We sell radio-controlled toys through retail chains and build them on our own lines, buying in motors, cells and electronic parts.
We need a toy quadcopter in the shape of a triangular foam aircraft, for beginners, to fly with the 2.4 GHz handset we already make.

1. Volume: 100,000 a year. Factory cost: at most 10 US dollars, without handset and charging lead.
2. The craft fits a space of 480 x 350 x 65 mm in the pack and weighs under 100 g ready to fly.
3. It runs at 3.7 V nominal, draws about 18 W in hover and flies for 0.09 h on a charge.
4. At half charge it can still lift 1.4 times its own weight.
5. It answers the handset at 30 m and holds its height when the stick is released.
6. It charges without being opened, from our 5 V lead with a 2.5 mm barrel plug (0.7 mm pin). Children push that plug in with 10 N.
7. It survives a 1 m drop onto its feet; count a hundred times the weight of each part. It also takes a 20 N thumb on its middle, from above or below.
8. Outer edges are soft, and blade tips can't strike what the craft bumps into sideways. A blocked rotor loses power within 0.5 s. EN 71-1 and EN 62115 apply.
9. One switch on the craft stops all rotors. Lamps show from below.
10. A parent can change the battery, but only with a tool, and no fastener may come loose.
11. Parts that look alike but differ must be easy to tell apart on our line.
12. Use is indoors and on calm days, at 5 to 40 °C.

**Design reasoning**

## Flight time sets the weight

The brief allows 100 g, but lift and flight time allow less, so I start there. I budget 83 g, or 0.20 N a rotor. A 58 mm propeller needs an ideal 1.15 W for that. At a little over half the ideal efficiency it takes about 2 W: 1.15 mN m at 16,900 rpm.

A brushed coreless motor of 8.5 x 20 mm gives 0.75 mN m an ampere and draws 0.15 A unloaded. Hover therefore takes 1.15/0.75 + 0.15 = 1.7 A, against 2.2 A rated, and loses 1.7² x 0.46 = 1.3 W in the winding. Pulsed at about two thirds, four motors and the electronics draw 4.9 A from the cell, or 18 W at 3.7 V. A 500 mAh pouch drained to a tenth lasts 0.45/4.9 = 0.092 h. That leaves 2% in hand, so every gram counts.

Lift rises with torque, so at 1.78 mN m the four rotors lift 129 g. This needs 1.65 V of back-voltage, 1.39 V for winding and circuit and 0.81 V for cell and plug: 3.85 V, a half-charged cell. A 100 g craft would have a lift ratio of only 1.29 there; 83 g gives 1.55. The controller limits each motor to 2.8 A. All four then take about 11.3 A, within the cell's 12.5 A and its plug's 15 A.

Brushless motors would waste less, but they need four three-phase bridges of six transistors each. A brushed motor needs one transistor. The 10 dollar aim decides that, and it also rules out gears: the propeller sits straight on the shaft.

## Four rings in a triangle

Rotors on open arms would be lighter, but their tips would hit the furniture. I put them inside the wing, 111 mm apart across and 88 mm fore and aft, each in a ring of 70.5 mm bore. The tips clear it by 6 mm, which costs some lift but lets thin spokes move in a knock. Diagonal pairs turn the same way, so yaw comes from speed alone and no control surfaces are needed.

The triangle is about 420 x 315 mm, and its leading edges pass 8 mm outside the front rings' openings. Would a larger one fly longer? Filling the 350 mm length scales everything by 1.11. Foam and plastic, about 36 g, grow by 23%, or 8 g. Power goes with mass to the power 1.5, over diameter: (88/80)^1.5/1.11 = 1.04. It would need 4% more, so I stay small.

Cell and board could lie end to end, but the cell would then sit some 50 mm further forward and shift the balance by 13 x 50/83 = 8 mm. I stack them instead: cell on top between the rings, board beneath it. On its legs the craft then stands 63 mm high.

## Foam for shape, plastic for load

The wing is expanded polypropylene, steam-moulded from a weighed charge of beads at 60 g/L. Its net plan is about 450 cm², so each full millimetre weighs 2.7 g. It is mostly 5 mm thick at leading edges, windows and booms, and cored from below to a 3 mm skin over most of the rest. That skin needs a fine bead. Belly and cockpit are hollow, and three foam legs make the feet.

Motor loads shouldn't pass through foam. One injection-moulded PP frame forms the cover, the four rings, the motor pods and the battery bay. Separate rings would need joints and screws. ABS at the same walls would add about 3.7 g to the mouldings and use up the margin. The cover is 0.8 mm thick; ring skirts, arms and bay are about 0.7 mm.

Everything in the frame draws up or down, so a mould without slides makes it, which serves the cost aim. Where the mould halves slide along each other as they close, the faces lean by 3.5 degrees or more. Five gates keep the flow short enough for 0.8 mm walls, by my estimate. The first shots must confirm it.

Each pod hangs on three 1.8 mm spokes and one deep arm. The motor is pushed between four ribs 8.4 mm apart, down to a shoulder. A cap grips its top and runs on as the arm's lid, held by two catches and one screw. Four clips under the rings clamp the wing; each meets its boss after squeezing the foam by 0.3 mm.

The propellers are PP, with a bore of 0.95 ± 0.03 mm on the 1 mm shaft. The fit is 0.02 to 0.08 mm tight over 3.6 mm, between the lead-in and the shaft's chamfer. I estimate at least 3.2 mN m of grip when warm, against 2 mN m at the current limit. One dot marks clockwise blades and pods, two dots anticlockwise.

## Leads, height and the off switch

Motor leads climb a duct on the pod, lie in the arm and enter the fuselage through a window, which their flat plugs pass on edge. Motors have two-pole plugs, the charging lead three and the lamps four.

The board hangs on four posts in rubber grommets, because the inertial sensor would otherwise feel the rotors' 280 Hz. A barometer holds the height, behind a sponge ring that keeps the draught out. The aerial is a wire of about 30 mm, a quarter wave at 2.4 GHz. A 20 milliohm shunt per motor lets the controller see a blocked rotor and cut all four after 0.2 s. The slide switch takes the controller's supply, and pull-down resistors then hold the motors off. Its slider sits in a dish in the belly tray, 3.8 mm above the tray's underside.

The charging socket stands in a tube of the frame and shows through the hatch, so the plug's push goes into the tube's floor. The hatch hooks in at the front. Its single 2 mm screw is driven through a 1.7 mm hole, in which its thin neck then turns, so it stays with the hatch.

## Putting it together

Motors, caps and charging socket go into the frame first. The populated board follows from below, then the motor and charging plugs. The wing, with its lamp strips, comes up under the frame and is clipped. Lamp plugs, tray and propellers follow, and the cell and hatch close it. I estimate that pressing on a propeller takes up to 80 N, so the pod's foot must be backed. The cell comes out through the hatch; reaching the board means taking off tray and wing.

## Check against the brief

1. Cost: not costed; a priced parts list for 100,000 a year must show the 10 dollars before release. Brushed direct drive, one frame and a mould without slides serve it.
2. Size: met, about 420 x 315 x 63 mm in a space of 480 x 350 x 65. Mass: met by calculation, about 80 g against my 83 g budget and the 100 g allowed.
3. Voltage: met, one 3.7 V cell. Power about 18 W and flight time 0.092 h: to be tested, with little margin. If the time falls short, weight must come off wing or frame.
4. Lift at half charge: 1.55 calculated, to be tested.
5. Range and height hold: to be tested.
6. Charging closed: met. The 10 N push: to be tested.
7. Drop: to be tested. A hundred g from 1 m means stopping in 10 mm. Legs 8 mm shorter would hold the pods only 4.7 mm off the floor; these hold them 4.7 + 8 = 12.7 mm off it, which leaves room to stop. The test must also show that foam legs of this length don't fold. Thumb above: met by estimate for a brief push, 34 N against 20, but not shown for a lasting one, and to be tested. With a single rib under the thumb, the hatch would bear 34 N briefly but yield from 16 N under a lasting load. Two ribs 5 mm apart share the push there. Even if one took three quarters of the single rib's load, the hatch would bear 16/0.75 = 21 N lastingly. That is barely over the 20 N, on a guessed share and without heat, so the share and the lasting strength at 40 °C must be worked out, and the ribs thickened if they fall short. Thumb below: also met by estimate only for a brief push, and to be tested. At 0.7 mm the tray's lips would see about 22 MPa against 33 briefly, but by the single-ribbed hatch's ratio only 33 x 16/34 = 15.5 lastingly. At 1.2 mm they are about 1.6 times as strong in bending, so they see 22/1.6 = 14 MPa, and 21 in a 30 N knock. PP weakens towards 40 °C, which can use up the gap from 14 to 15.5: the lasting limit must be found for that heat, and thicker lips drawn if it is under 14.
8. Soft edges and enclosed tips: met sideways, but the rings are open above and below. Fingers can reach the blades there, so the pack and the instructions must say: "Warning! Turning blades can injure. Keep fingers, eyes, hair and loose clothing away. Switch off before you touch the craft." The hazard itself stays open: the blades' blow must be worked out against EN 71-1, and if it is too hard, the rings need guards above and below. Cut-off is set at 0.2 s, to be tested with the firmware. Both standards: to be tested.
9. Switch and lamps: provided; the stop is to be tested.
10. Battery: met, with a screwdriver and a captive screw. Whether vibration loosens any of the other 14 screws is to be tested.
11. Telling apart: met for blades, motors (by lead colour) and kinds of plug. Met for the four motor plugs too, though they are alike: the board's print names each motor's lead colours beside its socket. The diagonal socket has the same colours, but lies at least 72 mm from the arm's window. Of a 90 mm lead, 48 mm lies in pod and arm, so only 42 mm comes out there; its own socket takes up to 32 mm. The hover test must catch a swap by someone who misreads the print.
12. Temperature: to be tested. Plain PP turns brittle in frost, which lies outside the range.

The propeller bore is held closer than a mould usually manages, so it costs pin gauging.

design.py (build123d, millimetres) builds the pieces and their assembly, and ends with product, the parts list, where each made piece names the folder of its shop programs. Its other words: bodies: what moves as one, the first standing still; joins: how the copies of a body hold; joints: a tree, each at 0 in the pose drawn; stops: copies that meet at the end of a range; cables: drawn only; order: each copy with the way it comes from, and how far; show: about six seconds of the product at work; yearly: how many are made in a year; spec: the ratings, loads, sizes and flows of such a product; turn: leaves its place by turning; drives: what moves each axis; balances: it walks, flies, swims or balances; tolerances: datums, sizes and fits that matter, by piece. Part 1 of 2:

FILE: design.py
"""Toy quadcopter in a bead-foam delta wing. The nose points to -y; the origin lies on the floor, amid the four rotors."""

import functools
import math

from build123d import *


WALL = 1.0  # of clips and what screw heads bear on
SHELL = 0.8  # of cover, ring flanges and hatch
LINER = 0.7  # of ring skirts, arms and their lids, battery bay, board posts and tray
DRAFT = 1
SLOPE = math.tan(math.radians(DRAFT))
SHUT_OFF = 3.5  # the lean of edges along which the mould's halves shut on each other
TOP = 44  # the wing's upper face above the floor

# Rotors
ROTOR_X, ROTOR_Y = 55.5, 44
ROTORS = [(1, -1), (-1, -1), (-1, 1), (1, 1)]  # front left, front right, rear right, rear left
BLADE_ANGLES = [169, 141, 82, 115]
HANDS = [-1, 1, -1, 1]  # 1 turns anticlockwise, seen from above

# Wing: half outlines, x and y
WING_T = 5  # at its leading edges, windows, ducts and booms
SKIN, RIM_W, BELLY_WALL = 3, 3.2, 3.1  # behind those rims it is cored from below to a skin, and the belly is hollow
FOAM_DENSITY = 60  # g/L: the foam is expanded polypropylene (EPP), of a bead fine enough for that skin
UNDER, SKIN_Z = TOP - WING_T, TOP - SKIN
WING_PARTING = TOP - WING_T / 2
FOAM_DRAFT = 2
NOSE_Y, TIP = -184, (210.5, 77.5)
TIP_T, TIP_BEVEL_X = 3, 160  # the underside rises from here to the tip
WING_OUTLINE = [TIP, (184, 104), (136.5, 109), (102, 67.5), (75, 94.5), (66.5, 94.5), (66.5, 124), (58.5, 132), (50, 123.5), (50, 113)]
OUTER_WINDOW = [(180, 77.5), (174, 86), (142.5, 88.5), (149.5, 64), (169.5, 62)]
INNER_WINDOW = [(145, 42), (124.5, 41.5), (91.5, -1.5), (103, -11.5)]
WINDOWS = [(OUTER_WINDOW, 3), (INNER_WINDOW, 1.5)]  # with their corner radii
NOSE_STEPS = [(-141, 7.4), (-137.5, 6.3)]  # the wing is this thick ahead of y
TAIL_STEP_Y, TAIL_BAR_Y, TAIL_STEP_DEPTH, TAIL_STEP_W = 93.5, 100.5, 1.8, 98
BOOM_X, BOOM_W, BOOM_CROWN = 58.25, 17, 1.5  # each boom is arched across
PANEL_LINES = [[(126.5, 95), (143, 45.5)], [(114, 80), (125.5, 45), (139, 45)], [(138, -14.5), (127, -14), (116.5, -27.5), (110.5, -29), (98.5, -44)]]
PANEL = [(101.5, -13), (89, -4), (84.5, -11), (94.5, -22.5)]
PANEL_PAD = [(98, -13.5), (89.5, -7.5), (87, -11), (93.5, -18.5)]
LINE_W, LINE_DEPTH = 1, 0.6
PANES = [[(2.6, -111.5), (2.6, -124.8), (10.8, -119.5), (17, -108.7), (9.5, -103.8), (6.5, -108.3)], [(11.3, -100.6), (18.3, -105.2), (20.3, -96), (21.1, -85.8), (16.7, -84.8), (14.5, -93)]]
PANE_DEPTH = 0.6
COCKPIT_WALL, BULKHEAD_Y = 3.9, -52.3  # the cockpit is hollow ahead of a bulkhead, which shuts the board's room
NOSE_WINDOW = [(4.5, -102), (12.5, -75), (13.5, -50)]  # the cover's nose lies on the ledge round it
SCOOP_FIRST, SCOOP_PITCH, SCOOP_COUNT, SCOOP_INSET = 229.5, 23.4, 3, 4.6  # along the leading edge, and in from it
SCOOP_R, SCOOP_H, SCOOP_L, SCOOP_TOE, SCOOP_MOUTH_R = 7, 5.2, 21, 10, 15
NOZZLE = [(91, 0), (91.8, 10), (93, 11.2), (104, 12), (104.8, 14.2), (109.5, 14.2), (110, 13.6), (116, 13.4), (116.5, 12.9), (122, 12.3), (129, 10.8), (130.5, 9.6), (131, 0)]  # y, radius
NOZZLE_CORE = [(94.7, 0), (95.2, 8.2), (104, 8.8), (108, 10.2), (119, 9.6), (127.3, 8), (127.9, 0)]  # open below
NOZZLE_RIDGE = [(93.5, 0), (94, 11.9), (104.5, 12.8), (105.5, 0)]
NOZZLE_TEETH = [(101.5, 0), (102, 12), (103.5, 13.6), (105.5, 13.8), (106, 0)]
NOZZLE_RIDGE_W, NOZZLE_TOOTH_W, NOZZLE_TOOTH_X = 9.5, 1.6, (3.5, 7, 10.2)
NOZZLE_MARK, NOZZLE_MARK_Y = [(-2.1, 1.6), (-1, 0), (1, 0), (2.1, 1.6)], (95.3, 101.3)  # two cupped grooves in the ridge
LEG_AT, LEG_SIZE, LEG_DRAFT = (105, 41.5), (8.2, 27.2), 2.8
NOSE_LEG_Y, NOSE_LEG_SIZE = -52, (8.2, 11)
BELLY_Z = 19
BELLY_SECTION = [(0, 20.8), (14, 20.8), (26, 20.3), (31.3, 15.5), (33.2, 11), (36.5, 6), (41.5, 2), (48, -0.5)]  # x, depth under the wing
BELLY_ROWS = [(-66, 0.85, 0.02), (-62, 0.92, 0.6), (-56, 1, 0.97), (-48, 1, 1), (-32, 1, 1), (-12, 1, 1), (8, 1, 1), (28, 1, 1), (48, 1.02, 0.88), (68, 1.07, 0.58), (80, 1.07, 0.36), (90, 1, 0.02)]  # y, width, depth
POCKET_W, POCKET_L, POCKET_Z, ROOT_SLOT_Z = 46, 103, BELLY_Z + SKIN, 26.5  # room for the board
POCKET_RAMP_Y, POCKET_RAMP = 35, 10  # its floor rises with the belly
OPENING_L = 28  # in that floor, for the tray and the lamps' plugs
VENTS, VENT_PITCH, VENT_COUNT, VENT_W = [(-31, 26), (32, 28)], 7.5, 4, 4.5  # y and length of each row, under the motors' switches
LAMP_GROOVE = [(32, 0), (77, 0), (101, -24), (113.5, -24)]
LAMP_PADS = [(40, 0), *LAMP_GROOVE[1:-1]]
LAMP_PAD_D, LAMP_GROOVE_W, LAMP_GROOVE_DEPTH, LAMP_SLIT_W = 8, 1.1, 1.2, 3.4  # the groove crosses three pads, which pinch the two leads; the slit takes them through the belly

# Fuselage: an arc that blends into the wing, under a crown line (y, height above the wing)
HUMP_R, HUMP_BLEND, HUMP_SINK = 28.6, 10, 0.25
CROWN = [(-136, 0.1), (-126, 2.9), (-116, 7.3), (-106, 11), (-96, 13.7), (-86, 15.6), (-76, 17), (-66, 17.9), (-56, 18.5), (-46, 18.9), (-36, 19.1), (-26, 19.2), (-16, 19.2), (-6, 19.1), (4, 18.9), (14, 18.4), (24, 17.5), (34, 15.8), (44, 13.2), (52, 9.3), (59, 4.6), (64, 0.8)]
COVER_PROUD, COVER_GAP = 0.3, 0.1  # over the foam, and beside it
COVER_TIP_Y, COVER_TIP_R, COVER_TIP_ANGLE = -105.8, 8.5, 24
COVER_HALF_W, COVER_END_Y, WAIST_R = 25.3, 65, 1.5
NECK_Y, NECK_R = -66.8, 3.5  # the blend from the cover's nose into a front ring

# Rings, spokes, pods and arms; x runs outboard from the motor's axis
BORE_R, FLANGE_R, FLANGE_Z, SKIRT_Z = 35.25, 38.4, TOP + SHELL, 41  # the flanges are no thicker than the cover, to save weight
RING_TABS = {-1: (-39, 40.6, 12), 1: (45, 43, 11)}  # front, rear: direction, reach, half length
LOBE_X, LOBE_R = 29, 12
SPOKE_W, SPOKE_Z, SPOKE_KNEE, SPOKE_END_Z, SPOKE_LUG_W = 1.8, 32.5, 17, 39.4, 5
SPOKE_KNEE_R, ARM_BLEND_R = 9, 2.5
POD_D, POD_Z, POD_TOP = 11.2, 13, 33.6  # a drop takes 10 mm to stop, and the pods must not touch the floor
POD_BORE, POD_GRIP_D = 9.1, 8.4  # coreless motor 8.5 x 20, pressed between four ribs in its pod and four in its cap
POD_RIB_W, POD_RIB_H, POD_GRIP = 1.6, 11, 2.6
POD_SLOT_W, POD_SLOT_TOP, POD_SLOT_NECK = 2.2, 28.5, 1  # at the bore it widens downward from its neck, where the mould's halves shut
LEAD_ROOM_D, DUCT_X = 7.7, -8.1
ARM_W, ARM_Z, CHANNEL_W, ROOT_W = 4.4, 27, 2.9, 11.5
BARB_X, BARB_L, BARB_Z, BARB_OUT = -30, 4, 29.5, 0.8
LUG_X, LUG_D, LUG_Z = 8.2, 3.8, 29.5
CLIP_X, CLIP_SQUEEZE = 38.9, 0.3
BOSS_D = 3.2
DIMPLE_D, DIMPLE_DEPTH, DIMPLE_Y, DIMPLE_PIP_D = 2.2, 0.25, -72, 1  # on the cover's nose, and on each ring's tab

# Motor cap
CAP_D, CAP_TOP, CAP_HOLE, CAP_BORE = 11.7, 37.3, 5.2, 10
CAP_LUG_D, CAP_LUG_TOP, CAP_LUG_FLOOR = 4.6, 36.2, 1.1
LID_END, LID_TOP, LID_KNEE, LID_RISE = -34.6, 36.2, -16, 1.3
CATCH_L, CATCH_T, CATCH_Z, CATCH_TOP = 7.2, 0.85, 27.8, 36

# Propeller rows: radius, chord, pitch angle, thickness
BLADE = [(1.2, 3, 32, 1.4), (5, 5.6, 29, 1.1), (10, 7.9, 24, 0.9), (15, 9.4, 20, 0.8), (20, 9.7, 17, 0.8), (24, 8.6, 15, 0.8), (26.8, 6.4, 14, 0.8), (28.3, 4, 13, 0.8), (29, 1.6, 13, 0.8)]
BLADE_Z, BLADE_CAMBER = 43, 0.04
BLADE_EDGE = 0.72
HUB_D, HUB_STEM_D, HUB_Z, HUB_TOP = 4.2, 3.4, 37.2, 45.9
HUB_BORE, HUB_BORE_BAND, HUB_DEPTH = 0.95, 0.03, 4  # 1 mm motor shaft, press fit; the band runs each way
HAND_DOTS = {-1: 1, 1: 2}  # each blade's root bears its hand's mark, and so does the foot of its pod: one dot or two
DOT_D, DOT_H, DOT_PITCH, DOT_R = 1.2, 0.3, 2.2, 6.5

# Hatch, and the battery bay under it
HATCH_W, HATCH_FRONT, HATCH_REAR, HATCH_GAP = 33.4, -41, 15, 0.2
TAB_W, TAB_REAR, WELL_Y, WELL_D = 9.5, 22.5, 18.3, 4.8
TAB_SLOPE = 14  # the tab dips under the cover's line
LEDGE_Z = 55.4
TONGUE_W, TONGUE_L, TONGUE_Z = 8, 2, 60.6
RIB_X, RIB_T, RIB_Z = 4, 0.8, 57.7  # they press the cell's pad, and leave the pouch room to swell
CROSS_RIB_Y = (-16.5, -2.5, 2.5, HATCH_REAR - RIB_T / 2)  # tie the arch, two of them under a thumb; the last carries the screw's well
HATCH_BOSS_D, HATCH_PILOT, HATCH_HOLE = 5, 1.6, 1.7  # the screw's thread is wider than the hatch's hole
BAY_W, BAY_FRONT, BAY_REAR, BAY_Z = 26, -39.3, 14.9, 47  # pouch cell 802535
END_WALL_Y, END_WALL_T = -24, 0.85  # the cell's flat stop, behind the charging socket
LEAD_NOTCH_X, LEAD_NOTCH_W, LEAD_NOTCH_Z = 9.3, 4.8, 51  # for the cell's leads
LEAD_WINDOW_X, LEAD_WINDOW = 10.4, (4.4, 7.9)  # passes the cell's socket
BAY_VENT_Y, BAY_VENT = -7.5, (18, 29)  # cools the cell
JACK_Y, JACK_D, JACK_NOSE_D, JACK_Z, JACK_L, JACK_TOP = -27, 4.8, 4.2, 53.2, 9, 63.1  # charging socket; its shoulder lies under the hatch
JACK_TUBE_D, JACK_TUBE_TOP, JACK_WAY_D, JACK_WAY_SLOT = 6.6, 56.4, 3.6, (4.5, 1.6)  # the slot passes its plug

# Flight board, parts downward
BOARD_W, BOARD_FRONT, BOARD_REAR, BOARD_T, BOARD_Z = 27, -39, 22.5, 0.8, 31.2  # BOARD_Z: its back
BOARD_R = 1.5
BOARD_HOLES = [(x * 9.5, y) for x in (-1, 1) for y in (-27.5, 11)]  # one near each corner
BOARD_POST_D, SPIGOT_D, GROMMET_SQUEEZE = 4.8, 2.7, 0.15  # each screw seats on a spigot, and the board floats in the grommets
MOTOR_SOCKET_X, SIDE_SOCKET_X, SOCKET_INSET, CHARGE_SOCKET_Y = 9.6, 10.3, 3.1, -7.1
MOTOR_POLES, CHARGE_POLES, LAMP_POLES = 2, 3, 4  # each kind of lead fits only its own sockets; the outer two poles are wired
PIGTAIL_Y, PIGTAIL_PITCH, PIGTAIL_HOLE = -24.5, 3.6, 1.3  # the two leads to the cell's socket
ANTENNA_AT, ANTENNA_HOLE = (-12, -11.7), 0.6
BAROMETER_AT, BAROMETER_SIZE = (0, -6.9), (2, 2.5, 0.95)
BAROMETER_PAD_D, BAROMETER_PAD_HOLE, BAROMETER_PAD_T = 7, 4, 3  # a ring of open-cell sponge round the sensor: it passes the pressure and stops the draught

# Tray, clips and slider
TRAY_LAP, TRAY_LIP_H, TRAY_PLAY = 1.8, 2.5, 0.3  # over the foam, into its opening, and beside it
TRAY_LIP_CROWN, TRAY_LIP_GAP = 6.5, 22  # the front and rear lips are this high beside the dish, and end this far apart along the sides
TRAY_LIP_T = 1.2  # they bear a thumb that stays
TRAY_SCREW_X, TRAY_SCREW_Y, TRAY_BOSS_Z, TRAY_WELL_D = 19.3, 4.5, 42, 4.8
DISH_SIZE = (16, 20)
TRAY_VENT_X, TRAY_VENT_L = 13.3, 22
TRAY_RIB_T, TRAY_RIB_H = 0.85, 8  # a gusset ties each screw's well to the front and rear lips
PAD_SQUEEZE = 0.95  # a pedestal on the dish's roof presses the barometer's ring and closes it
PEDESTAL_CUP = 1  # its top is sunk under the sensor, so that a push on the tray ends on the ring
CLIP_SIZE, CLIP_CUP_D, CLIP_CUP_H = (8.2, 10), 5.2, 1.3
SLIDER_SIZE, SLIDER_FLANGE = (3.6, 3.1), (10, 5.5)
SLIDER_PLAY = 0.4  # to the tray and to the switch's face
CELL_PAD_SIZE, CELL_PAD_R = (12, 26, 4), 2
END_PAD_SIZE, END_PAD_R = (13, 6, 2), 1  # on the cell's taped end

# Bought parts
MOTOR_D, MOTOR_L, MOTOR_SHAFT, MOTOR_SHAFT_OUT, MOTOR_NOSE = 8.5, 20, 1, 5, 3
MOTOR_Z = 36.2  # its front face
CELL_T, CELL_W, CELL_L, CELL_TAPE = 8, 25, 37, 4
CELL_Y = BAY_REAR - 0.1  # its far end
CELL_LEAD_X, CELL_LEAD_Z = (8, 10.6), 5.5
SWITCH_SIZE, SWITCH_LEVER, SWITCH_TRAVEL, SWITCH_PITCH, SWITCH_HOLE = (8.5, 3.7, 3.5), (2, 1.5, 4), 2, 2.5, 0.9
PLUG_PITCH, PLUG_SIZE = 1.2, (3, 4.1, 1.2)  # Pico-EZmate 1.2 with two poles: it is pressed flat into its socket, and passes the arm's window on edge
SOCKET_SIZE, SOCKET_Y, SOCKET_FLOOR = (4.2, 4.5, 1.4), -0.27, 0.35  # SOCKET_Y: its middle, from the footprint's origin
CELL_PLUG_PITCH, CELL_PLUG_PIN, CELL_PLUG_SECTION = 3, 1.3, (7.4, 3.9)  # for flight cells, on leads at both sides
CELL_SOCKET_L, CELL_PLUG_GRIP, CELL_PLUG_NOSE, CELL_PLUG_Y = 7, 5, 4, -34.9
PLUG_TIGHT = 0.02  # each plug is wider by this than its socket
GROMMET_HOLE, GROMMET_BORE, GROMMET_D, GROMMET_FLANGE = 4, 2.5, 6.5, 1.2
JACK_TAG_PITCH = 1.8
STRIP_SIZE, STRIP_START, STRIP_INSET, STRIP_LAMPS = (70, 4, 0.3), 195, 12.5, 6  # on the flat skin, behind the panel line's ridge
SCREW = (1.4, 4, 2.7, 1.15)  # thread, length, head across and high
BOARD_SCREW_FLANGE = (4.6, 0.3)  # wider than the board's hole
HATCH_SCREW, HATCH_SCREW_NECK, HATCH_SCREW_PITCH = (2, 8, 3.8, 1.4), (1.4, 2.5), 0.6  # captive: neck across and long
PILOT = 1.1
MOTOR_WIRE, LAMP_WIRE, CELL_WIRE = 0.7, 0.6, 1.3  # over the sleeve: AWG 28, 32 and 22

SWEEP = math.degrees(math.atan2(TIP[1] - NOSE_Y, TIP[0]))  # the leading edge's direction
LEADING_EDGE = Location((0, NOSE_Y, 0), (0, 0, SWEEP))  # x runs along it, y into the wing
STATIONS = [Location((x * ROTOR_X, y * ROTOR_Y, 0), (0, 0, 90 - 90 * x)) for x, y in ROTORS]
TRAY_SCREWS = [(x * TRAY_SCREW_X, TRAY_SCREW_Y) for x in (1, -1)]  # behind the lamps' leads, so that the tray fits one way only
BOARD_FACE = BOARD_Z - BOARD_T
CLIP_Z = UNDER + CLIP_SQUEEZE
RING_HOLE_D = 2 * (BORE_R + LINER + 0.4)
DUCT_WALL_D = RING_HOLE_D + 2 * (SKIN + 1.5 * SLOPE * (WING_PARTING - BELLY_Z))
GROOVE_Z = UNDER + LAMP_GROOVE_DEPTH
SHOULDER_Z, SPIGOT_Z = BOARD_Z + GROMMET_FLANGE - GROMMET_SQUEEZE, BOARD_FACE - GROMMET_FLANGE + GROMMET_SQUEEZE
SWITCH_FACE = BOARD_FACE - SWITCH_SIZE[2]
LEVER_END = SWITCH_FACE - SWITCH_LEVER[2]
SLIDER_FLANGE_Z = SWITCH_FACE - SLIDER_PLAY - WALL
DISH_Z = SLIDER_FLANGE_Z - SLIDER_PLAY - LINER
PEDESTAL_Z = BOARD_FACE - BAROMETER_PAD_T + PAD_SQUEEZE
# Sockets on the board's own axes: x, y and turn; at 0 the leads leave toward the nose
MOTOR_SOCKETS = [(-x * MOTOR_SOCKET_X, BOARD_FRONT + SOCKET_INSET, 0) if y < 0 else (-x * MOTOR_SOCKET_X, BOARD_REAR - SOCKET_INSET, 180) for x, y in ROTORS]
LAMP_SOCKETS = [(-SIDE_SOCKET_X, 0, 270), (SIDE_SOCKET_X, 0, 90)]
CHARGE_SOCKET = (-SIDE_SOCKET_X, CHARGE_SOCKET_Y, 270)
SKY = 68  # above everything
ON_BASE = (Align.CENTER, Align.CENTER, Align.MIN)


def prism(face, z, height, taper=0.0):
    """A plan at z, extruded by height; with taper (degrees of draft) it narrows as it goes."""
    way = (0, 0, math.copysign(1, height))
    with BuildPart() as part:
        extrude(Pos(Z=z) * face, abs(height), dir=way)
        if taper:
            draft([f for f in part.faces() if abs(f.normal_at().Z) < 0.5], Plane((0, 0, z), z_dir=way), taper)
    return part.part


def block(x, y, z, size, height, taper=0.0, r=0.0):
    with BuildSketch() as plan:
        with Locations((x, y)):
            RectangleRounded(*size, r) if r else Rectangle(*size)
    return prism(plan.face(), z, height, taper)


def post(x, y, z0, z1, d, taper=0.0):
    """A round post, d across at z0; with taper it narrows toward z1."""
    far = d / 2 - abs(z1 - z0) * math.tan(math.radians(taper))
    base = Plane((x, y, z0), x_dir=(1, 0, 0), z_dir=(0, 0, z1 - z0))
    return Solid.make_cone(d / 2, far, abs(z1 - z0), base) if taper else Solid.make_cylinder(d / 2, abs(z1 - z0), base)


def outline(points, r=0.0):
    with BuildSketch() as sketch:
        with BuildLine():
            Polyline(*points, close=True)
        make_face()
        if r:
            fillet(sketch.vertices(), r)
    face = sketch.sketch.face()
    return face if face.normal_at().Z > 0 else -face


def line_face(points, width):
    """A groove's plan along a polyline."""
    with BuildSketch() as sketch:
        for a, b in zip(points, points[1:]):
            way = Vector(b) - Vector(a)
            with Locations(Vector(a) + way / 2):
                SlotCenterToCenter(way.length, width, rotation=math.degrees(math.atan2(way.Y, way.X)))
    return sketch.sketch


def both_sides(shape):
    return [shape, shape.mirror(Plane.YZ)]


def at_rotors(shape):
    return [station * shape for station in STATIONS]


def hump_section(y, crown, base, inset):
    """The fuselage across y: its arc and two blends, which run out just under base."""
    big, small, foot = HUMP_R - inset, HUMP_BLEND + inset, base - HUMP_SINK - inset
    rise = max(crown - inset - foot, 0.05)
    turn = math.acos(1 - rise / (big + small))
    half, side = (big + small) * math.sin(turn), []
    for k in range(9):
        run = (big + small) * turn * k / 8
        a, b = run / big, ((big + small) * turn - run) / small
        side.append((big * math.sin(a), foot + rise - big * (1 - math.cos(a))) if a < turn else (half - small * math.sin(b), foot + small * (1 - math.cos(b))))
    return closed_section(y, side, foot - 3)


def closed_section(y, side, back):
    """A symmetric section across y from the points (x, z) of one side, closed at the height back."""
    points = [(-x, y, z) for x, z in side[:0:-1]] + [(x, y, z) for x, z in side]
    corners = [points[-1], (side[-1][0], y, back), (-side[-1][0], y, back), points[0]]
    curve = Edge.make_spline([Vector(p) for p in points], parameters=list(range(len(points))))
    return Wire([curve, *(Edge.make_line(a, b) for a, b in zip(corners, corners[1:]))])


@functools.cache
def cover_hump(inset=0.0):
    return Solid.make_loft([hump_section(y, TOP + h, FLANGE_Z, inset) for y, h in CROWN[2:]])


@functools.cache
def foam_hump(inset=0.0):
    return Solid.make_loft([hump_section(y, TOP + h - COVER_PROUD, TOP, inset) for y, h in CROWN[:-4]])


def cover_plan(grow=0.0, tabs=True, waist_r=WAIST_R):
    """The frame from above: fuselage cover and four ring flanges."""
    turn, ring = math.radians(COVER_TIP_ANGLE), Vector(ROTOR_X, -ROTOR_Y)
    cheek = ((COVER_TIP_R + grow) * math.cos(turn), COVER_TIP_Y + COVER_TIP_R - (COVER_TIP_R + grow) * math.sin(turn))
    neck = Vector(ROTOR_X - math.sqrt((FLANGE_R + NECK_R) ** 2 - (NECK_Y + ROTOR_Y) ** 2), NECK_Y)
    start, end = neck - Vector(NECK_R - grow, 0), neck + (ring - neck).normalized() * (NECK_R - grow)
    waist = COVER_HALF_W + grow
    with BuildSketch() as plan:
        with BuildLine():
            tip = RadiusArc((0, COVER_TIP_Y - grow), cheek, -COVER_TIP_R - grow)
            TangentArc(cheek, start, tangent=tip % 1)
            RadiusArc(start, end, NECK_R - grow)
            Polyline(end, ring, (waist, -ROTOR_Y), (waist, ROTOR_Y), (ROTOR_X, COVER_END_Y + grow), (0, COVER_END_Y + grow), tip @ 0)
        make_face()
        for side, (angle, reach, half) in RING_TABS.items():
            with Locations((ROTOR_X, side * ROTOR_Y)):
                Circle(FLANGE_R + grow)
                if tabs:
                    add(outline([(reach - 9, -half - 6), (reach, -half), (reach, half), (reach - 9, half + 6)], 1.5), rotation=angle)
                    with Locations((LOBE_X, 0)):
                        Circle(LOBE_R)
        mirror(about=Plane.YZ)
        if waist_r:
            fillet([v for v in plan.vertices() if abs(abs(v.X) - waist) < 0.01 and abs(v.Y) < ROTOR_Y], waist_r - grow)
    return plan.face()


def crown_z(y):
    return TOP + next(a[1] + (b[1] - a[1]) * (y - a[0]) / (b[0] - a[0]) for a, b in zip(CROWN, CROWN[1:]) if b[0] > y)


# Wing


def wing_plan(r=1.5):
    points = [(0, NOSE_Y), *WING_OUTLINE, *((-x, y) for x, y in WING_OUTLINE[::-1])]
    return outline(points, r)


def through_wing(face):
    """An opening that widens both ways from the parting."""
    return prism(face, WING_PARTING, WING_T, -FOAM_DRAFT) + prism(face, WING_PARTING, -WING_T, -FOAM_DRAFT)


def ring_hole():
    return post(0, 0, WING_PARTING, SKY, RING_HOLE_D, -DRAFT) + post(0, 0, WING_PARTING, 0, RING_HOLE_D, -DRAFT)


def wing_pocket():
    """The board's room between the walls of the four ducts, and a slot for the root of each arm."""
    slot_w = ROOT_W + 0.6 - 2 * (SKIRT_Z - ROOT_SLOT_Z) * math.tan(math.radians(SHUT_OFF))
    with BuildPart() as pocket:
        add(block(0, 0, POCKET_Z, (POCKET_W, POCKET_L), SKY - POCKET_Z, -DRAFT))
        split(bisect_by=Plane((0, POCKET_RAMP_Y, POCKET_Z), z_dir=Vector(0, 0, 1).rotate(Axis.X, POCKET_RAMP)))
        add(at_rotors(post(0, 0, SKY + 1, 0, RING_HOLE_D + 2 * (BELLY_WALL - SLOPE * (SKY + 1 - WING_PARTING)), -DRAFT)), mode=Mode.SUBTRACT)
        add(at_rotors(block(-BORE_R - SKIN - 0.8, 0, ROOT_SLOT_Z, (2 * SKIN, slot_w), TOP + 1 - ROOT_SLOT_Z, -SHUT_OFF)))
    return pocket.part


def lamp_slits():
    """One in each side of the belly, open below."""
    return both_sides(block(POCKET_W / 2 + SKIN, 0, GROOVE_Z, (2 * SKIN - 0.4, LAMP_SLIT_W), -GROOVE_Z, -SHUT_OFF))


def underside_core():
    """What is cored out under the skin: all but the rims, the ducts' walls, the belly, the tail's step and booms, and the pads for clips and lamp leads."""
    depth, nose = SKIN_Z - BELLY_Z + 1, NOSE_Y + RIM_W / math.cos(math.radians(SWEEP))
    high, corner = depth + 1, Vector(0, nose) + Vector(2 * TIP[0], 0).rotate(Axis.Z, SWEEP)
    with BuildPart() as core:
        add(prism(outline([(0, nose), (corner.X, corner.Y), (-corner.X, corner.Y)]), SKIN_Z, -depth, -DRAFT))
        add(at_rotors(post(0, 0, SKIN_Z, 0, DUCT_WALL_D, DRAFT / 2).split(Plane.YZ.offset(BELLY_SECTION[-1][0] - ROTOR_X), Keep.BOTTOM)), mode=Mode.SUBTRACT)
        add(block(0, 0, SKIN_Z, [s + 2 * (BELLY_WALL + SLOPE * (SKIN_Z - POCKET_Z)) for s in (POCKET_W, POCKET_L)], -high, DRAFT), mode=Mode.SUBTRACT)
        with BuildSketch(Plane.XY.offset(SKIN_Z)):
            for window, r in WINDOWS:
                add(outline(window, r))
            offset(amount=RIM_W)
            with Locations(*LAMP_PADS):
                Circle(LAMP_PAD_D / 2)
            with Locations(*STATIONS[::3]):
                Circle(RING_HOLE_D / 2 + BELLY_WALL)
                with Locations((CLIP_X + 2, 0)):
                    RectangleRounded(CLIP_SIZE[0] + 2, CLIP_SIZE[1] + 1, 2)
            with Locations((0, TAIL_STEP_Y)):
                Rectangle(BOOM_X, TAIL_BAR_Y + 1.5 - TAIL_STEP_Y, align=Align.MIN)
            with Locations((BOOM_X, TAIL_STEP_Y)):
                Rectangle(BOOM_W + 1, SKY, align=(Align.CENTER, Align.MIN))
            mirror(about=Plane.YZ)
        extrude(amount=-WING_T, mode=Mode.SUBTRACT)
        with BuildSketch(Plane.XY.offset(SKIN_Z)):  # the skin dips under the panel lines, and so keeps its thickness
            add(outline(PANEL))
            offset(amount=(RIM_W - LINE_W) / 2)
            for line in PANEL_LINES:
                add(line_face(line, RIM_W))
            mirror(about=Plane.YZ)
        extrude(amount=-LINE_DEPTH, mode=Mode.SUBTRACT)
    return core.part


def bulkhead_face(y):
    """A drafted plane across the fuselage, facing the nose."""
    return Plane((0, y, TOP), z_dir=Vector(0, -1, 0).rotate(Axis.X, DRAFT))


def cockpit_core():
    """Under the cockpit, ahead of the bulkhead and between the front ducts; it ends in a window that the cover's nose closes."""
    with BuildPart() as core:
        add(foam_hump(COCKPIT_WALL))
        add(prism(outline(NOSE_WINDOW + [(-x, y) for x, y in NOSE_WINDOW[::-1]], SKIN), UNDER, SKY - UNDER, DRAFT))
        split(bisect_by=Plane.XY.offset(SKIN_Z - 0.5))
        split(bisect_by=bulkhead_face(BULKHEAD_Y - RIM_W))
        add(at_rotors(post(0, 0, UNDER, SKY, DUCT_WALL_D + 0.2, -DRAFT).rotate(Axis.Z, 45)), mode=Mode.SUBTRACT)
    return core.part


def nozzle_core():
    """The nozzle's hollow, and a gap under its front wall in the rib of the tail's step."""
    plan = outline([(r, y) for y, r in NOZZLE_CORE] + [(-r, y) for y, r in NOZZLE_CORE[-2:0:-1]])
    gap = block(0, TAIL_STEP_Y + SKIN, SKIN_Z, (2 * NOZZLE_CORE[1][1] - 1, 3 * SKIN), -WING_T)
    return turned_on_tail(NOZZLE_CORE).split(Plane.XY.offset(WING_PARTING)) + prism(plan, WING_PARTING, -WING_PARTING, -DRAFT) + gap


def scoop():
    """One of the six intakes, on the leading edge's axes."""
    with BuildPart() as part:
        with BuildSketch(Plane.XY.offset(TOP + SCOOP_H - SCOOP_R).rotated((0, 0, 90 + SCOOP_TOE - SWEEP))):
            Ellipse(SCOOP_L, SCOOP_R)
            split(bisect_by=Plane.XZ)
        revolve(axis=Axis((0, 0, TOP + SCOOP_H - SCOOP_R), Vector(1, 0, 0).rotate(Axis.Z, 90 + SCOOP_TOE - SWEEP)))
        split(bisect_by=Plane.XY.offset(TOP - 1))
        add(post(0, 2 - SCOOP_MOUTH_R, TOP - 2, TOP + 8, 2 * SCOOP_MOUTH_R, -15), mode=Mode.SUBTRACT)
    return part.part


def turned_on_tail(profile):
    with BuildPart() as part:
        with BuildSketch(Plane.XY.offset(WING_PARTING)):
            add(outline([(r, y) for y, r in profile]))
        revolve(axis=Axis((0, 0, WING_PARTING), (0, 1, 0)))
    return part.part


def nozzle():
    with BuildPart() as part:
        add(turned_on_tail(NOZZLE))
        split(bisect_by=Plane.XY.offset(UNDER))
        add(turned_on_tail(NOZZLE_RIDGE) & block(0, TAIL_BAR_Y, WING_PARTING, (NOZZLE_RIDGE_W, 30), 20))
        for x in NOZZLE_TOOTH_X:
            add(both_sides(turned_on_tail(NOZZLE_TEETH) & block(x, TAIL_BAR_Y, WING_PARTING, (NOZZLE_TOOTH_W, 30), 20)))
        (y0, r0), (y1, r1) = NOZZLE_RIDGE[1:3]
        for y in NOZZLE_MARK_Y:
            with BuildSketch(Plane.XY.offset(WING_PARTING + r0 + (r1 - r0) * (y - y0) / (y1 - y0) - LINE_DEPTH)):
                add(line_face([(u, y + v) for u, v in NOZZLE_MARK], LINE_W))
            extrude(amount=WING_T, mode=Mode.SUBTRACT)
    return part.part


def boom_flanks():
    """What the arch takes off one boom's edges; the tail bar runs into it."""
    left, right, low = BOOM_X - BOOM_W / 2, BOOM_X + BOOM_W / 2, TOP - BOOM_CROWN
    with BuildPart() as part:
        with BuildSketch(Plane.XZ.offset(-WING_OUTLINE[4][1] - 0.1)):
            with BuildLine():
                ThreePointArc((left, low), (BOOM_X, TOP + 0.1), (right, low))
                Polyline((right, low), (right + 2, low), (right + 2, TOP + 1), (left - 2, TOP + 1), (left - 2, low), (left, low))
            make_face()
        extrude(amount=SKY, dir=(0, 1, 0))
        bar_end = WING_OUTLINE[-1][1] + 0.1
        add(block(0, (TAIL_BAR_Y + bar_end) / 2, UNDER, (2 * BOOM_X, bar_end - TAIL_BAR_Y), 10), mode=Mode.SUBTRACT)
    return part.part


def cockpit():
    """The foam's share of the fuselage: the cockpit with four panes, a seat under the cover's nose, and a fairing on each side of the cover."""
    with BuildPart() as panes:
        with BuildSketch(Plane.XY.offset(TOP)):
            for pane in PANES:
                add(outline(pane, 0.6))
            mirror(about=Plane.YZ)
        extrude(amount=SKY - TOP)
        add(foam_hump(PANE_DEPTH), mode=Mode.SUBTRACT)
    with BuildPart() as part:
        add(foam_hump())
        add(prism(cover_plan(COVER_GAP, tabs=False), UNDER - 2, SKY - UNDER, -DRAFT) - foam_hump(SHELL).split(bulkhead_face(BULKHEAD_Y)), mode=Mode.SUBTRACT)
        add(panes.part, mode=Mode.SUBTRACT)
    return part.part


def leg(x, y, size):
    with BuildPart() as part:
        add(block(x, y, SKIN_Z, size, -SKIN_Z, LEG_DRAFT, 3.9))
        fillet(part.faces().sort_by(Axis.Z)[0].edges(), 1.5)
    return part.part


def belly():
    rows = [closed_section(y, [(x * wide, UNDER - d * deep + (0.6 if deep < 0.1 else 0)) for x, d in BELLY_SECTION], UNDER + 2) for y, wide, deep in BELLY_ROWS]
    return Solid.make_loft(rows).split(Plane.XY.offset(BELLY_Z))


def opening_plan(grow=0.0):
    with BuildSketch() as plan:
        RectangleRounded(POCKET_W + 2 * grow, OPENING_L + 2 * grow, 2 + grow)
    return plan.face()


@functools.cache
def make_wing():
    plan = wing_plan()
    with BuildPart() as wing:
        add(prism(plan, WING_PARTING, WING_T / 2, FOAM_DRAFT))
        chamfer(wing.faces().sort_by(Axis.Z)[-1].edges(), 0.6)
        add(prism(plan, WING_PARTING, -WING_T / 2, FOAM_DRAFT))
        for y, thick in NOSE_STEPS:
            add(prism(plan.split(Plane.XZ.offset(-y)).face(), WING_PARTING, WING_T / 2 - thick, FOAM_DRAFT))
        with BuildSketch(Plane.XZ):
            add(outline([(TIP_BEVEL_X, UNDER), (TIP[0] + 2, UNDER), (TIP[0] + 2, TOP - TIP_T)]))
            mirror(about=Plane.YZ)
        extrude(amount=TIP[0], both=True, mode=Mode.SUBTRACT)
        for window, r in WINDOWS:
            add(both_sides(through_wing(outline(window, r))), mode=Mode.SUBTRACT)
        # the step ahead of the tail bar
        with BuildSketch(Plane.YZ):
            add(outline([(TAIL_STEP_Y, TOP), (TAIL_BAR_Y - 1, TOP - TAIL_STEP_DEPTH), (TAIL_BAR_Y, TOP - TAIL_STEP_DEPTH), (TAIL_BAR_Y + 0.3, TOP)]))
        extrude(amount=TAIL_STEP_W / 2, both=True, mode=Mode.SUBTRACT)
        add(both_sides(boom_flanks()), mode=Mode.SUBTRACT)
        # panel lines
        with BuildSketch(Plane.XY.offset(TOP)):
            add(outline(PANEL))
            add(outline(PANEL_PAD), mode=Mode.SUBTRACT)
            for line in PANEL_LINES:
                add(line_face(line, LINE_W))
            mirror(about=Plane.YZ)
        extrude(amount=-LINE_DEPTH, mode=Mode.SUBTRACT)
        intake = scoop()
        for k in range(SCOOP_COUNT):
            add(both_sides(LEADING_EDGE * Pos(SCOOP_FIRST + k * SCOOP_PITCH, SCOOP_INSET) * intake))
        add(nozzle())
        add(cockpit())
        add(belly())
        for core in (underside_core(), cockpit_core(), nozzle_core()):
            add(core, mode=Mode.SUBTRACT)
        add([*both_sides(leg(*LEG_AT, LEG_SIZE)), leg(0, NOSE_LEG_Y, NOSE_LEG_SIZE)])
        add(at_rotors(ring_hole()), mode=Mode.SUBTRACT)
        with BuildSketch(Plane.XY.offset(WING_PARTING)) as notches:
            with Locations(*STATIONS):
                with Locations((CLIP_X - 2, 0)):
                    SlotCenterToCenter(4, BOSS_D + 0.6)
        extrude(amount=WING_T, both=True, mode=Mode.SUBTRACT)
        add(wing_pocket(), mode=Mode.SUBTRACT)
        add(prism(opening_plan(), POCKET_Z, -POCKET_Z, -DRAFT), mode=Mode.SUBTRACT)
        with BuildSketch(Plane.XY.offset(POCKET_Z)):
            for y, length in VENTS:
                with Locations((0, y)), GridLocations(VENT_PITCH, 0, VENT_COUNT, 1):
                    SlotOverall(length, VENT_W, rotation=90)
        extrude(amount=SKIN, both=True, mode=Mode.SUBTRACT)
        # ways for the lamps' leads
        add(lamp_slits(), mode=Mode.SUBTRACT)
        with BuildSketch(Plane.XY.offset(GROOVE_Z)):
            add(line_face(LAMP_GROOVE, LAMP_GROOVE_W))
            mirror(about=Plane.YZ)
        extrude(amount=-WING_T, mode=Mode.SUBTRACT)
    return wing.part


# Frame


def ring_cone(z0, z1, grow=0.0):
    """A ring's bore between two heights, or with grow the outside of its skirt."""
    return post(0, 0, z0, z1, 2 * (BORE_R + grow + (z0 - TOP) * SLOPE), -DRAFT).rotate(Axis.Z, 30)


def spoke_line(rise=0.0):
    return [(POD_D / 2 - 0.6, SPOKE_Z + rise), (SPOKE_KNEE, SPOKE_Z + rise), (BORE_R + SHELL / 2, SPOKE_END_Z + rise)]


def ring_skirt():
    """What hangs under one flange: the skirt, a lug for each spoke, the arm's root and the clip's boss."""
    with BuildPart() as skirt:
        add(block(0, 0, SKIRT_Z, (90, 90), SKY - SKIRT_Z))
        with PolarLocations(BORE_R, 3, -90, 270):
            add(block(0, 0, SKIRT_Z, (8, SPOKE_LUG_W), SPOKE_END_Z - SPOKE_W / 2 - 0.3 - SKIRT_Z, 15))
        add(block(-BORE_R, 0, SKIRT_Z, (6, ROOT_W), ARM_Z - SKIRT_Z, SHUT_OFF))
        add(ring_cone(0, SKY + 1, LINER), mode=Mode.INTERSECT)
        add(post(CLIP_X, 0, CLIP_Z, TOP, BOSS_D, -DRAFT))
        add(block(CLIP_X - 1.5, 0, CLIP_Z + 2, (3, WALL), TOP - CLIP_Z - 2))
    return skirt.part


def pod_and_arm():
    """What stands in one ring: three spokes, the motor's pod, its screw lug and the arm."""
    with BuildPart() as spoke:
        with BuildSketch(Plane.XZ) as side:
            add(outline(spoke_line(-SPOKE_W / 2) + spoke_line(SPOKE_W / 2)[::-1]))
            fillet([v for v in side.vertices() if abs(v.X - SPOKE_KNEE) < 0.01], SPOKE_KNEE_R)
        extrude(amount=SPOKE_W / 2, both=True)
        chamfer([e for e in spoke.edges() if e.length > 2 * SPOKE_W], 0.5)
    with BuildPart() as pod:
        add(post(0, 0, SPOKE_Z, POD_Z, POD_D, DRAFT))
        fillet(pod.edges().sort_by(Axis.Z)[0], 1)
        add(post(0, 0, SPOKE_Z, POD_TOP, POD_D))
        for end, bottom in ((-BORE_R - 0.3, ARM_Z), (DUCT_X, POD_Z)):
            add(block(end / 2, 0, SPOKE_Z, (-end, ARM_W), bottom - SPOKE_Z, DRAFT / 2))
            add(block(end / 2, 0, SPOKE_Z, (-end, ARM_W), POD_TOP - SPOKE_Z))
        with BuildSketch(Plane.XZ):  # the blend from the duct into the arm
            with Locations((DUCT_X + 0.2, ARM_Z + 0.1)):
                Rectangle(ARM_BLEND_R + 0.2, ARM_BLEND_R + 0.1, align=Align.MAX)
            with Locations((DUCT_X - ARM_BLEND_R + 0.1, ARM_Z - ARM_BLEND_R + 0.05)):
                Circle(ARM_BLEND_R, mode=Mode.SUBTRACT)
        extrude(amount=ARM_W / 2 - 0.15, both=True)
        with BuildSketch(Plane.YZ.offset(BARB_X)):
            add(outline([(s * y, z) for s in (1, -1) for y, z in [(ARM_W / 2 + BARB_OUT, BARB_Z), (ARM_W / 2 + BARB_OUT, BARB_Z + 0.8), (ARM_W / 2, SPOKE_Z)][::s]]))
        extrude(amount=BARB_L / 2, both=True)
        add(post(LUG_X, 0, POD_TOP, LUG_Z, LUG_D, DRAFT))
        add(block(POD_D / 2, 0, SPOKE_Z, (3, 1.6), LUG_Z + 0.5 - SPOKE_Z))
        with PolarLocations(0, 3, -90, 270):
            add(spoke.part)
    return pod.part


def motor_room():
    """The motor's seat, the room under it, and the leads' way up the duct and along the arm."""
    seat = MOTOR_Z - MOTOR_L
    with BuildPart() as rib:  # straight where it grips, with a long lead-in above
        add(block((POD_GRIP_D + POD_RIB_W) / 2, 0, seat, (POD_RIB_W, POD_RIB_W), POD_GRIP))
        add(block((POD_GRIP_D + POD_RIB_W) / 2, 0, seat + POD_GRIP, (POD_RIB_W, POD_RIB_W), POD_RIB_H - POD_GRIP, 2 * DRAFT))
    with BuildPart() as room:
        add(post(0, 0, seat, POD_TOP, POD_BORE, -0.6 * DRAFT))
        add(post(0, 0, POD_TOP - 0.3, POD_TOP, POD_BORE + 0.3, -40))
        with PolarLocations(0, 4, 45):
            add(rib.part, mode=Mode.SUBTRACT)
        add(post(0, 0, seat, POD_Z + LINER, LEAD_ROOM_D, DRAFT))
        for end, floor in ((-BORE_R - 1, ARM_Z + LINER), (DUCT_X + LINER, POD_Z + LINER)):
            add(block(end / 2, 0, POD_TOP, (-end, CHANNEL_W), floor - POD_TOP, DRAFT / 2) & ring_cone(0, SKY))
    return room.part


def pod_windows():
    """Two slots that let the pod spring and the motor cool, and the leads' notch in the arm's root."""
    sections, lean = [], math.tan(math.radians(SHUT_OFF))
    for drop in (0, POD_SLOT_TOP - POD_Z + 1):
        flank = [(POD_SLOT_NECK / 2 + drop * lean, POD_BORE / 2 - 1.4 * drop * lean), (POD_SLOT_W / 2 + drop * SLOPE, POD_D / 2 + 0.1)]
        sections.append(Pos(Z=POD_SLOT_TOP - drop) * outline(flank + [(-x, y) for x, y in flank[::-1]]).wire())
    slot, top = Solid.make_loft(sections, ruled=True), POD_TOP - 0.6
    notch = block(-BORE_R, 0, top, (4, CHANNEL_W), ARM_Z - 1 - top, -DRAFT / 2) - post(0, 0, top, 0, 2 * (BORE_R + (top - TOP) * SLOPE) - 0.2, SHUT_OFF)
    return [slot, slot.mirror(Plane.XZ), notch]


def hatch_plan(grow=0.0):
    with BuildSketch() as plan:
        with Locations((0, (HATCH_FRONT + HATCH_REAR) / 2)):
            RectangleRounded(HATCH_W + 2 * grow, HATCH_REAR - HATCH_FRONT + 2 * grow, 0.6 + grow)
        with Locations((0, HATCH_REAR)):
            RectangleRounded(TAB_W + 2 * grow, 2 * (TAB_REAR - HATCH_REAR + grow), 2.5 + grow)
    return plan.sketch.face()

def hatch_prism(grow, z):
    """The hatch's plan from z up, widening by the draft."""
    return prism(hatch_plan(grow), z, SKY - z, -DRAFT)


def bay_block(grow=0.0):
    return block(0, (BAY_FRONT + BAY_REAR) / 2, BAY_Z - grow, (BAY_W + 2 * grow, BAY_REAR - BAY_FRONT + 2 * grow), LEDGE_Z - BAY_Z + grow / 2, -DRAFT, 1 + grow)


def bay_room():
    """The hatch's recess and the battery bay."""
    return hatch_prism(HATCH_GAP, LEDGE_Z) + bay_block()


def jack_seat():
    return post(0, JACK_Y, JACK_Z, JACK_TUBE_TOP - 0.4, JACK_D - 0.08) + post(0, JACK_Y, JACK_TUBE_TOP - 0.4, JACK_TUBE_TOP, JACK_D - 0.08, -20)


def jack_way():
    return post(0, JACK_Y, JACK_Z, BAY_Z - LINER, JACK_WAY_D, -DRAFT) + block(0, JACK_Y, JACK_Z, JACK_WAY_SLOT, BAY_Z - LINER - JACK_Z, -DRAFT / 2, 0.4)


def end_wall():
    wall = block(0, END_WALL_Y, BAY_Z, (BAY_W + LINER, END_WALL_T), LEDGE_Z - BAY_Z, DRAFT / 2)
    return wall - block(LEAD_NOTCH_X, END_WALL_Y, LEAD_NOTCH_Z, (LEAD_NOTCH_W, 4), 10, -2 * DRAFT)


def board_post(x, y):
    """A hollow post under the bay: a shoulder for the grommet, and a spigot through it."""
    with BuildPart() as part:
        add(post(x, y, SHOULDER_Z, SPIGOT_Z, SPIGOT_D))
        chamfer(part.edges().sort_by(Axis.Z)[0], 0.2)
        add(post(x, y, SHOULDER_Z, BAY_Z - LINER, BOARD_POST_D, -DRAFT))
    return part.part


def board_post_cores():
    return [post(x, y, SHOULDER_Z + WALL, BAY_Z, BOARD_POST_D - 2 * LINER, -DRAFT) for x, y in BOARD_HOLES]


def dimple(x, y, z):
    """A gate's dimple in a face at z, with its pip."""
    return post(x, y, z - DIMPLE_DEPTH, SKY, DIMPLE_D) - post(x, y, z - DIMPLE_DEPTH, z, DIMPLE_PIP_D, 20)


def pilot(x, y, z0, z1, d):
    """A tapping screw's hole from its mouth at z0, with a lead-in."""
    lead = z0 + math.copysign(0.3, z1 - z0)
    return post(x, y, z0, z1, d + 0.05, 0.6 * DRAFT) + post(x, y, z0, lead, d + 0.4, 35)


@functools.cache
def make_frame():
    with BuildPart() as fittings:  # all that hangs under the skin
        add(at_rotors(ring_skirt()))
        add(hatch_prism(HATCH_GAP + LINER, LEDGE_Z - LINER).split(Plane.XZ.offset(-HATCH_FRONT - 0.3), Keep.BOTTOM))
        add(bay_block(LINER))
        add(post(0, WELL_Y, LEDGE_Z - HATCH_SCREW[1], LEDGE_Z - LINER, HATCH_BOSS_D, -DRAFT))
        add(block(0, (BAY_REAR + WELL_Y) / 2, LEDGE_Z - HATCH_SCREW[1], (HATCH_BOSS_D / 2, WELL_Y - BAY_REAR), HATCH_SCREW[1] - LINER, -DRAFT))
        add([board_post(x, y) for x, y in BOARD_HOLES])
        add([post(x, y, TRAY_BOSS_Z, SKY, BOSS_D, -DRAFT) for x, y in TRAY_SCREWS])
    with BuildPart() as hollow:
        add(block(0, 0, 0, (300, 300), TOP))
        add(cover_hump(SHELL))
        add(fittings.part, mode=Mode.SUBTRACT)
    with BuildPart() as frame:
        add(block(0, 0, 1, (280, 280), FLANGE_Z - 1))
        add(cover_hump() - dimple(0, DIMPLE_Y, crown_z(DIMPLE_Y)))
        add(prism(cover_plan(), 0, SKY), mode=Mode.INTERSECT)
        add(hollow.part, mode=Mode.SUBTRACT)
        waist = 2 * (BORE_R + (SPOKE_Z - TOP) * SLOPE)
        add(at_rotors(ring_cone(SPOKE_Z, SKY) + post(0, 0, SPOKE_Z, 0, waist, -DRAFT / 2)), mode=Mode.SUBTRACT)
        add(bay_room(), mode=Mode.SUBTRACT)
        add(post(0, JACK_Y, BAY_Z, JACK_TUBE_TOP, JACK_TUBE_D + 0.1, DRAFT / 2))
        add(end_wall())
        add([jack_seat(), jack_way(), *board_post_cores()], mode=Mode.SUBTRACT)
        add(block(LEAD_WINDOW_X, CELL_PLUG_Y, BAY_Z, LEAD_WINDOW, -LINER, r=0.6), mode=Mode.SUBTRACT)
        add(block(0, BAY_VENT_Y, BAY_Z, BAY_VENT, -LINER, r=2), mode=Mode.SUBTRACT)
        add(pilot(0, WELL_Y, LEDGE_Z, BAY_Z, HATCH_PILOT), mode=Mode.SUBTRACT)
        add([pilot(x, y, SPIGOT_Z, SHOULDER_Z + WALL, PILOT) for x, y in BOARD_HOLES], mode=Mode.SUBTRACT)
        add([pilot(x, y, TRAY_BOSS_Z, TRAY_BOSS_Z + 10, PILOT) for x, y in TRAY_SCREWS], mode=Mode.SUBTRACT)
        for side, (angle, reach, _) in RING_TABS.items():
            add(both_sides(Pos(ROTOR_X, side * ROTOR_Y) * Rot(Z=angle) * dimple((BORE_R + reach) / 2, 0, FLANGE_Z)), mode=Mode.SUBTRACT)
        add(at_rotors(pod_and_arm()))
        add([station * post(k * DOT_PITCH, 0, POD_Z, POD_Z - DOT_H, DOT_D, 10) for station, hand in zip(STATIONS, HANDS) for k in range(HAND_DOTS[hand])])
        for tool in (*pod_windows(), motor_room(), pilot(LUG_X, 0, POD_TOP, LUG_Z, PILOT), pilot(CLIP_X, 0, CLIP_Z, TOP, PILOT)):
            add(at_rotors(tool), mode=Mode.SUBTRACT)
    return frame.part


# Hatch, motor cap and propellers


def hatch_well():
    return post(0, WELL_Y, LEDGE_Z + WALL, SKY, WELL_D, -DRAFT)


def over_tab(drop=0.0):
    """All that lies above the screw tab's sloping top, or above a plane lower by drop."""
    slope = Location((0, HATCH_REAR, crown_z(HATCH_REAR) - drop), (-TAB_SLOPE, 0, 0))
    return slope * block(0, 0, 0, (2 * TAB_W, 4 * TAB_W), 10) & block(0, HATCH_REAR + TAB_W - drop, 0, (TAB_W + 1, 2 * TAB_W), 2 * SKY)


@functools.cache
def make_hatch():
    with BuildPart() as hollow:
        add(block(0, 0, LEDGE_Z - 1, (HATCH_W - 2 * SHELL, 100), 20))
        add(cover_hump(SHELL), mode=Mode.INTERSECT)
        add(post(0, WELL_Y, LEDGE_Z - 1, SKY, WELL_D + 2 * SHELL, -DRAFT), mode=Mode.SUBTRACT)
        first, *_, last = CROSS_RIB_Y
        add([block(x, (first + last) / 2, RIB_Z, (RIB_T, last - first), 10, -DRAFT / 2) for x in (-RIB_X, RIB_X)], mode=Mode.SUBTRACT)
        add(block(0, HATCH_REAR + WALL / 2, RIB_Z, (WELL_D, WALL), 10, -DRAFT / 2), mode=Mode.SUBTRACT)
        add([block(0, y, RIB_Z, (HATCH_W, RIB_T), 10, -DRAFT / 2) for y in CROSS_RIB_Y], mode=Mode.SUBTRACT)
        add(over_tab(WALL + 0.3), mode=Mode.SUBTRACT)
        add(block(0, HATCH_FRONT + WALL / 2, RIB_Z, (HATCH_W, WALL), 10, -DRAFT / 2), mode=Mode.SUBTRACT)  # the front wall carries the tongue
    with BuildPart() as hatch:
        add(prism(hatch_plan(), LEDGE_Z, SKY - LEDGE_Z))
        add(cover_hump(), mode=Mode.INTERSECT)
        add(hollow.part, mode=Mode.SUBTRACT)
        add(block(0, HATCH_FRONT - TONGUE_L / 2, TONGUE_Z, (TONGUE_W, TONGUE_L), WALL))
        chamfer(hatch.edges().filter_by(Axis.X).group_by(Axis.Y)[0].sort_by(Axis.Z)[-1], 0.3)
        add([over_tab(), hatch_well(), post(0, WELL_Y, LEDGE_Z, SKY, HATCH_HOLE), post(0, JACK_Y, LEDGE_Z, SKY, JACK_NOSE_D + 0.3)], mode=Mode.SUBTRACT)
    return hatch.part


def lid_envelope():
    """The arm lid's sides, and the room between the catches, which spreads down to their foot."""
    size = (-LID_END, ARM_W + 0.1)
    return block(LID_END / 2, 0, POD_TOP, size, 6, DRAFT) + block(LID_END / 2, 0, POD_TOP, size, CATCH_Z - POD_TOP, -SHUT_OFF)


def lid_profile(drop=0.0):
    with BuildPart() as part:
        with BuildSketch(Plane.XZ):
            add(outline([(0, POD_TOP - drop), (0, LID_TOP - drop), (LID_KNEE, LID_TOP - drop), (LID_END - 1, LID_TOP + LID_RISE - drop), (LID_END - 1, POD_TOP - drop)]))
        extrude(amount=ARM_W, both=True)
    return part.part


def cap_hollow():
    """The motor's socket, between four ribs, and the lid's groove."""
    with BuildPart() as hollow:
        add(post(0, 0, POD_TOP, MOTOR_Z, CAP_BORE))
        with PolarLocations(0, 4, 45):
            add(block(CAP_BORE / 2, 0, POD_TOP, (CAP_BORE - POD_GRIP_D + 1, POD_RIB_W), MOTOR_Z - POD_TOP), mode=Mode.SUBTRACT)
        add(post(0, 0, POD_TOP, MOTOR_Z, POD_GRIP_D))
        add(post(0, 0, POD_TOP, POD_TOP + 0.3, POD_GRIP_D + 0.5, 40))
        add(block(LID_END / 2, 0, POD_TOP, (1.6 - LID_END, ARM_W - 2 * LINER + 0.1), 5, SHUT_OFF) & lid_profile(LINER))
    return hollow.part


@functools.cache
def make_motor_cap():
    with BuildPart() as catches:
        add(block(BARB_X, 0, CATCH_Z, (CATCH_L, ARM_W + 2 * (BARB_OUT / 2 + CATCH_T)), CATCH_TOP - CATCH_Z, 2 * DRAFT))
        add(block(BARB_X, 0, BARB_Z - 0.25, (BARB_L + 0.5, 3 * ARM_W), 10, -DRAFT), mode=Mode.SUBTRACT)
        add(lid_envelope(), mode=Mode.SUBTRACT)
    with BuildPart() as cap:
        add(post(0, 0, POD_TOP, CAP_TOP, CAP_D, DRAFT))
        fillet(cap.faces().sort_by(Axis.Z)[-1].edges(), 0.5)
        add(lid_envelope() & lid_profile())
        add(catches.part)
        add(post(LUG_X, 0, POD_TOP, CAP_LUG_TOP, CAP_LUG_D))
        add(block(LUG_X - CAP_LUG_D / 2, 0, POD_TOP, (2, 2.4), CAP_LUG_TOP - POD_TOP - 0.4))
        add(cap_hollow(), mode=Mode.SUBTRACT)
        with Locations((0, 0, CAP_TOP)):
            Hole(CAP_HOLE / 2)
        with Locations((LUG_X, 0, CAP_LUG_TOP)):
            CounterBoreHole(SCREW[0] / 2 + 0.1, SCREW[2] / 2 + 0.15, CAP_LUG_TOP - POD_TOP - CAP_LUG_FLOOR)
    return cap.part


def camber_line(row, hand, edge=0.0, middle=0.0):
    """Trailing edge, middle and leading edge of a blade's row, raised by edge and middle."""
    r, chord, angle, _ = row
    y, z = hand * chord / 2 * math.cos(math.radians(angle)), chord / 2 * math.sin(math.radians(angle))
    return [Vector(r, -y, BLADE_Z - z + edge), Vector(r, 0, BLADE_Z + BLADE_CAMBER * chord + middle), Vector(r, y, BLADE_Z + z + edge)]


def hub_bore():
    return post(0, 0, HUB_Z, HUB_Z + HUB_DEPTH, HUB_BORE) + post(0, 0, HUB_Z, HUB_Z + 0.3, HUB_BORE + 0.5, 41)


@functools.cache
def propeller(hand):
    sections = []
    for row in BLADE:
        upper, lower = (camber_line(row, hand, s * BLADE_EDGE / 2, s * row[3] / 2) for s in (1, -1))
        sections.append(Wire([Edge.make_three_point_arc(*upper), Edge.make_line(upper[2], lower[2]), Edge.make_three_point_arc(*lower[::-1]), Edge.make_line(lower[0], upper[0])]))
    with BuildPart() as part:
        with BuildSketch(Plane.XZ) as hub:
            add(outline([(0, HUB_Z), (HUB_STEM_D / 2, HUB_Z), (HUB_STEM_D / 2 + 0.1, BLADE_Z - 3), (HUB_D / 2, BLADE_Z - 1.7), (HUB_D / 2, BLADE_Z), (HUB_D / 2 - 0.05, HUB_TOP), (0, HUB_TOP)]))
            fillet(hub.vertices().group_by(Axis.Y)[-1].sort_by(Axis.X)[-1], 1.1)
        revolve(axis=Axis.Z)
        with PolarLocations(0, 2):
            add(Solid.make_loft(sections))
            for k in range(HAND_DOTS[hand]):
                add(post(DOT_R + k * DOT_PITCH, 0, BLADE_Z + DOT_H, BLADE_Z + DOT_H + WALL - 0.15, DOT_D, 5))
        add([hub_bore(), post(0, 0, HUB_TOP, BLADE_Z + 0.7, 1.1)], mode=Mode.SUBTRACT)
    return part.part


def make_clockwise_propeller():
    return propeller(-1)


def make_anticlockwise_propeller():
    return propeller(1)


# Tray, clips, slider and pads


def tray_hollows():
    """The finger dish, the pedestal's core and the two screw wells, open to the underside."""
    dish = block(0, 0, DISH_Z, DISH_SIZE, BELLY_Z - LINER - DISH_Z, -10, 2) + post(*BAROMETER_AT, PEDESTAL_Z - PEDESTAL_CUP - LINER, DISH_Z, BAROMETER_PAD_D - 2 * LINER, -DRAFT)
    return [dish, *(post(x, y, TRAY_BOSS_Z - WALL, BELLY_Z - LINER, TRAY_WELL_D - 2 * LINER, -DRAFT / 2) for x, y in TRAY_SCREWS)]
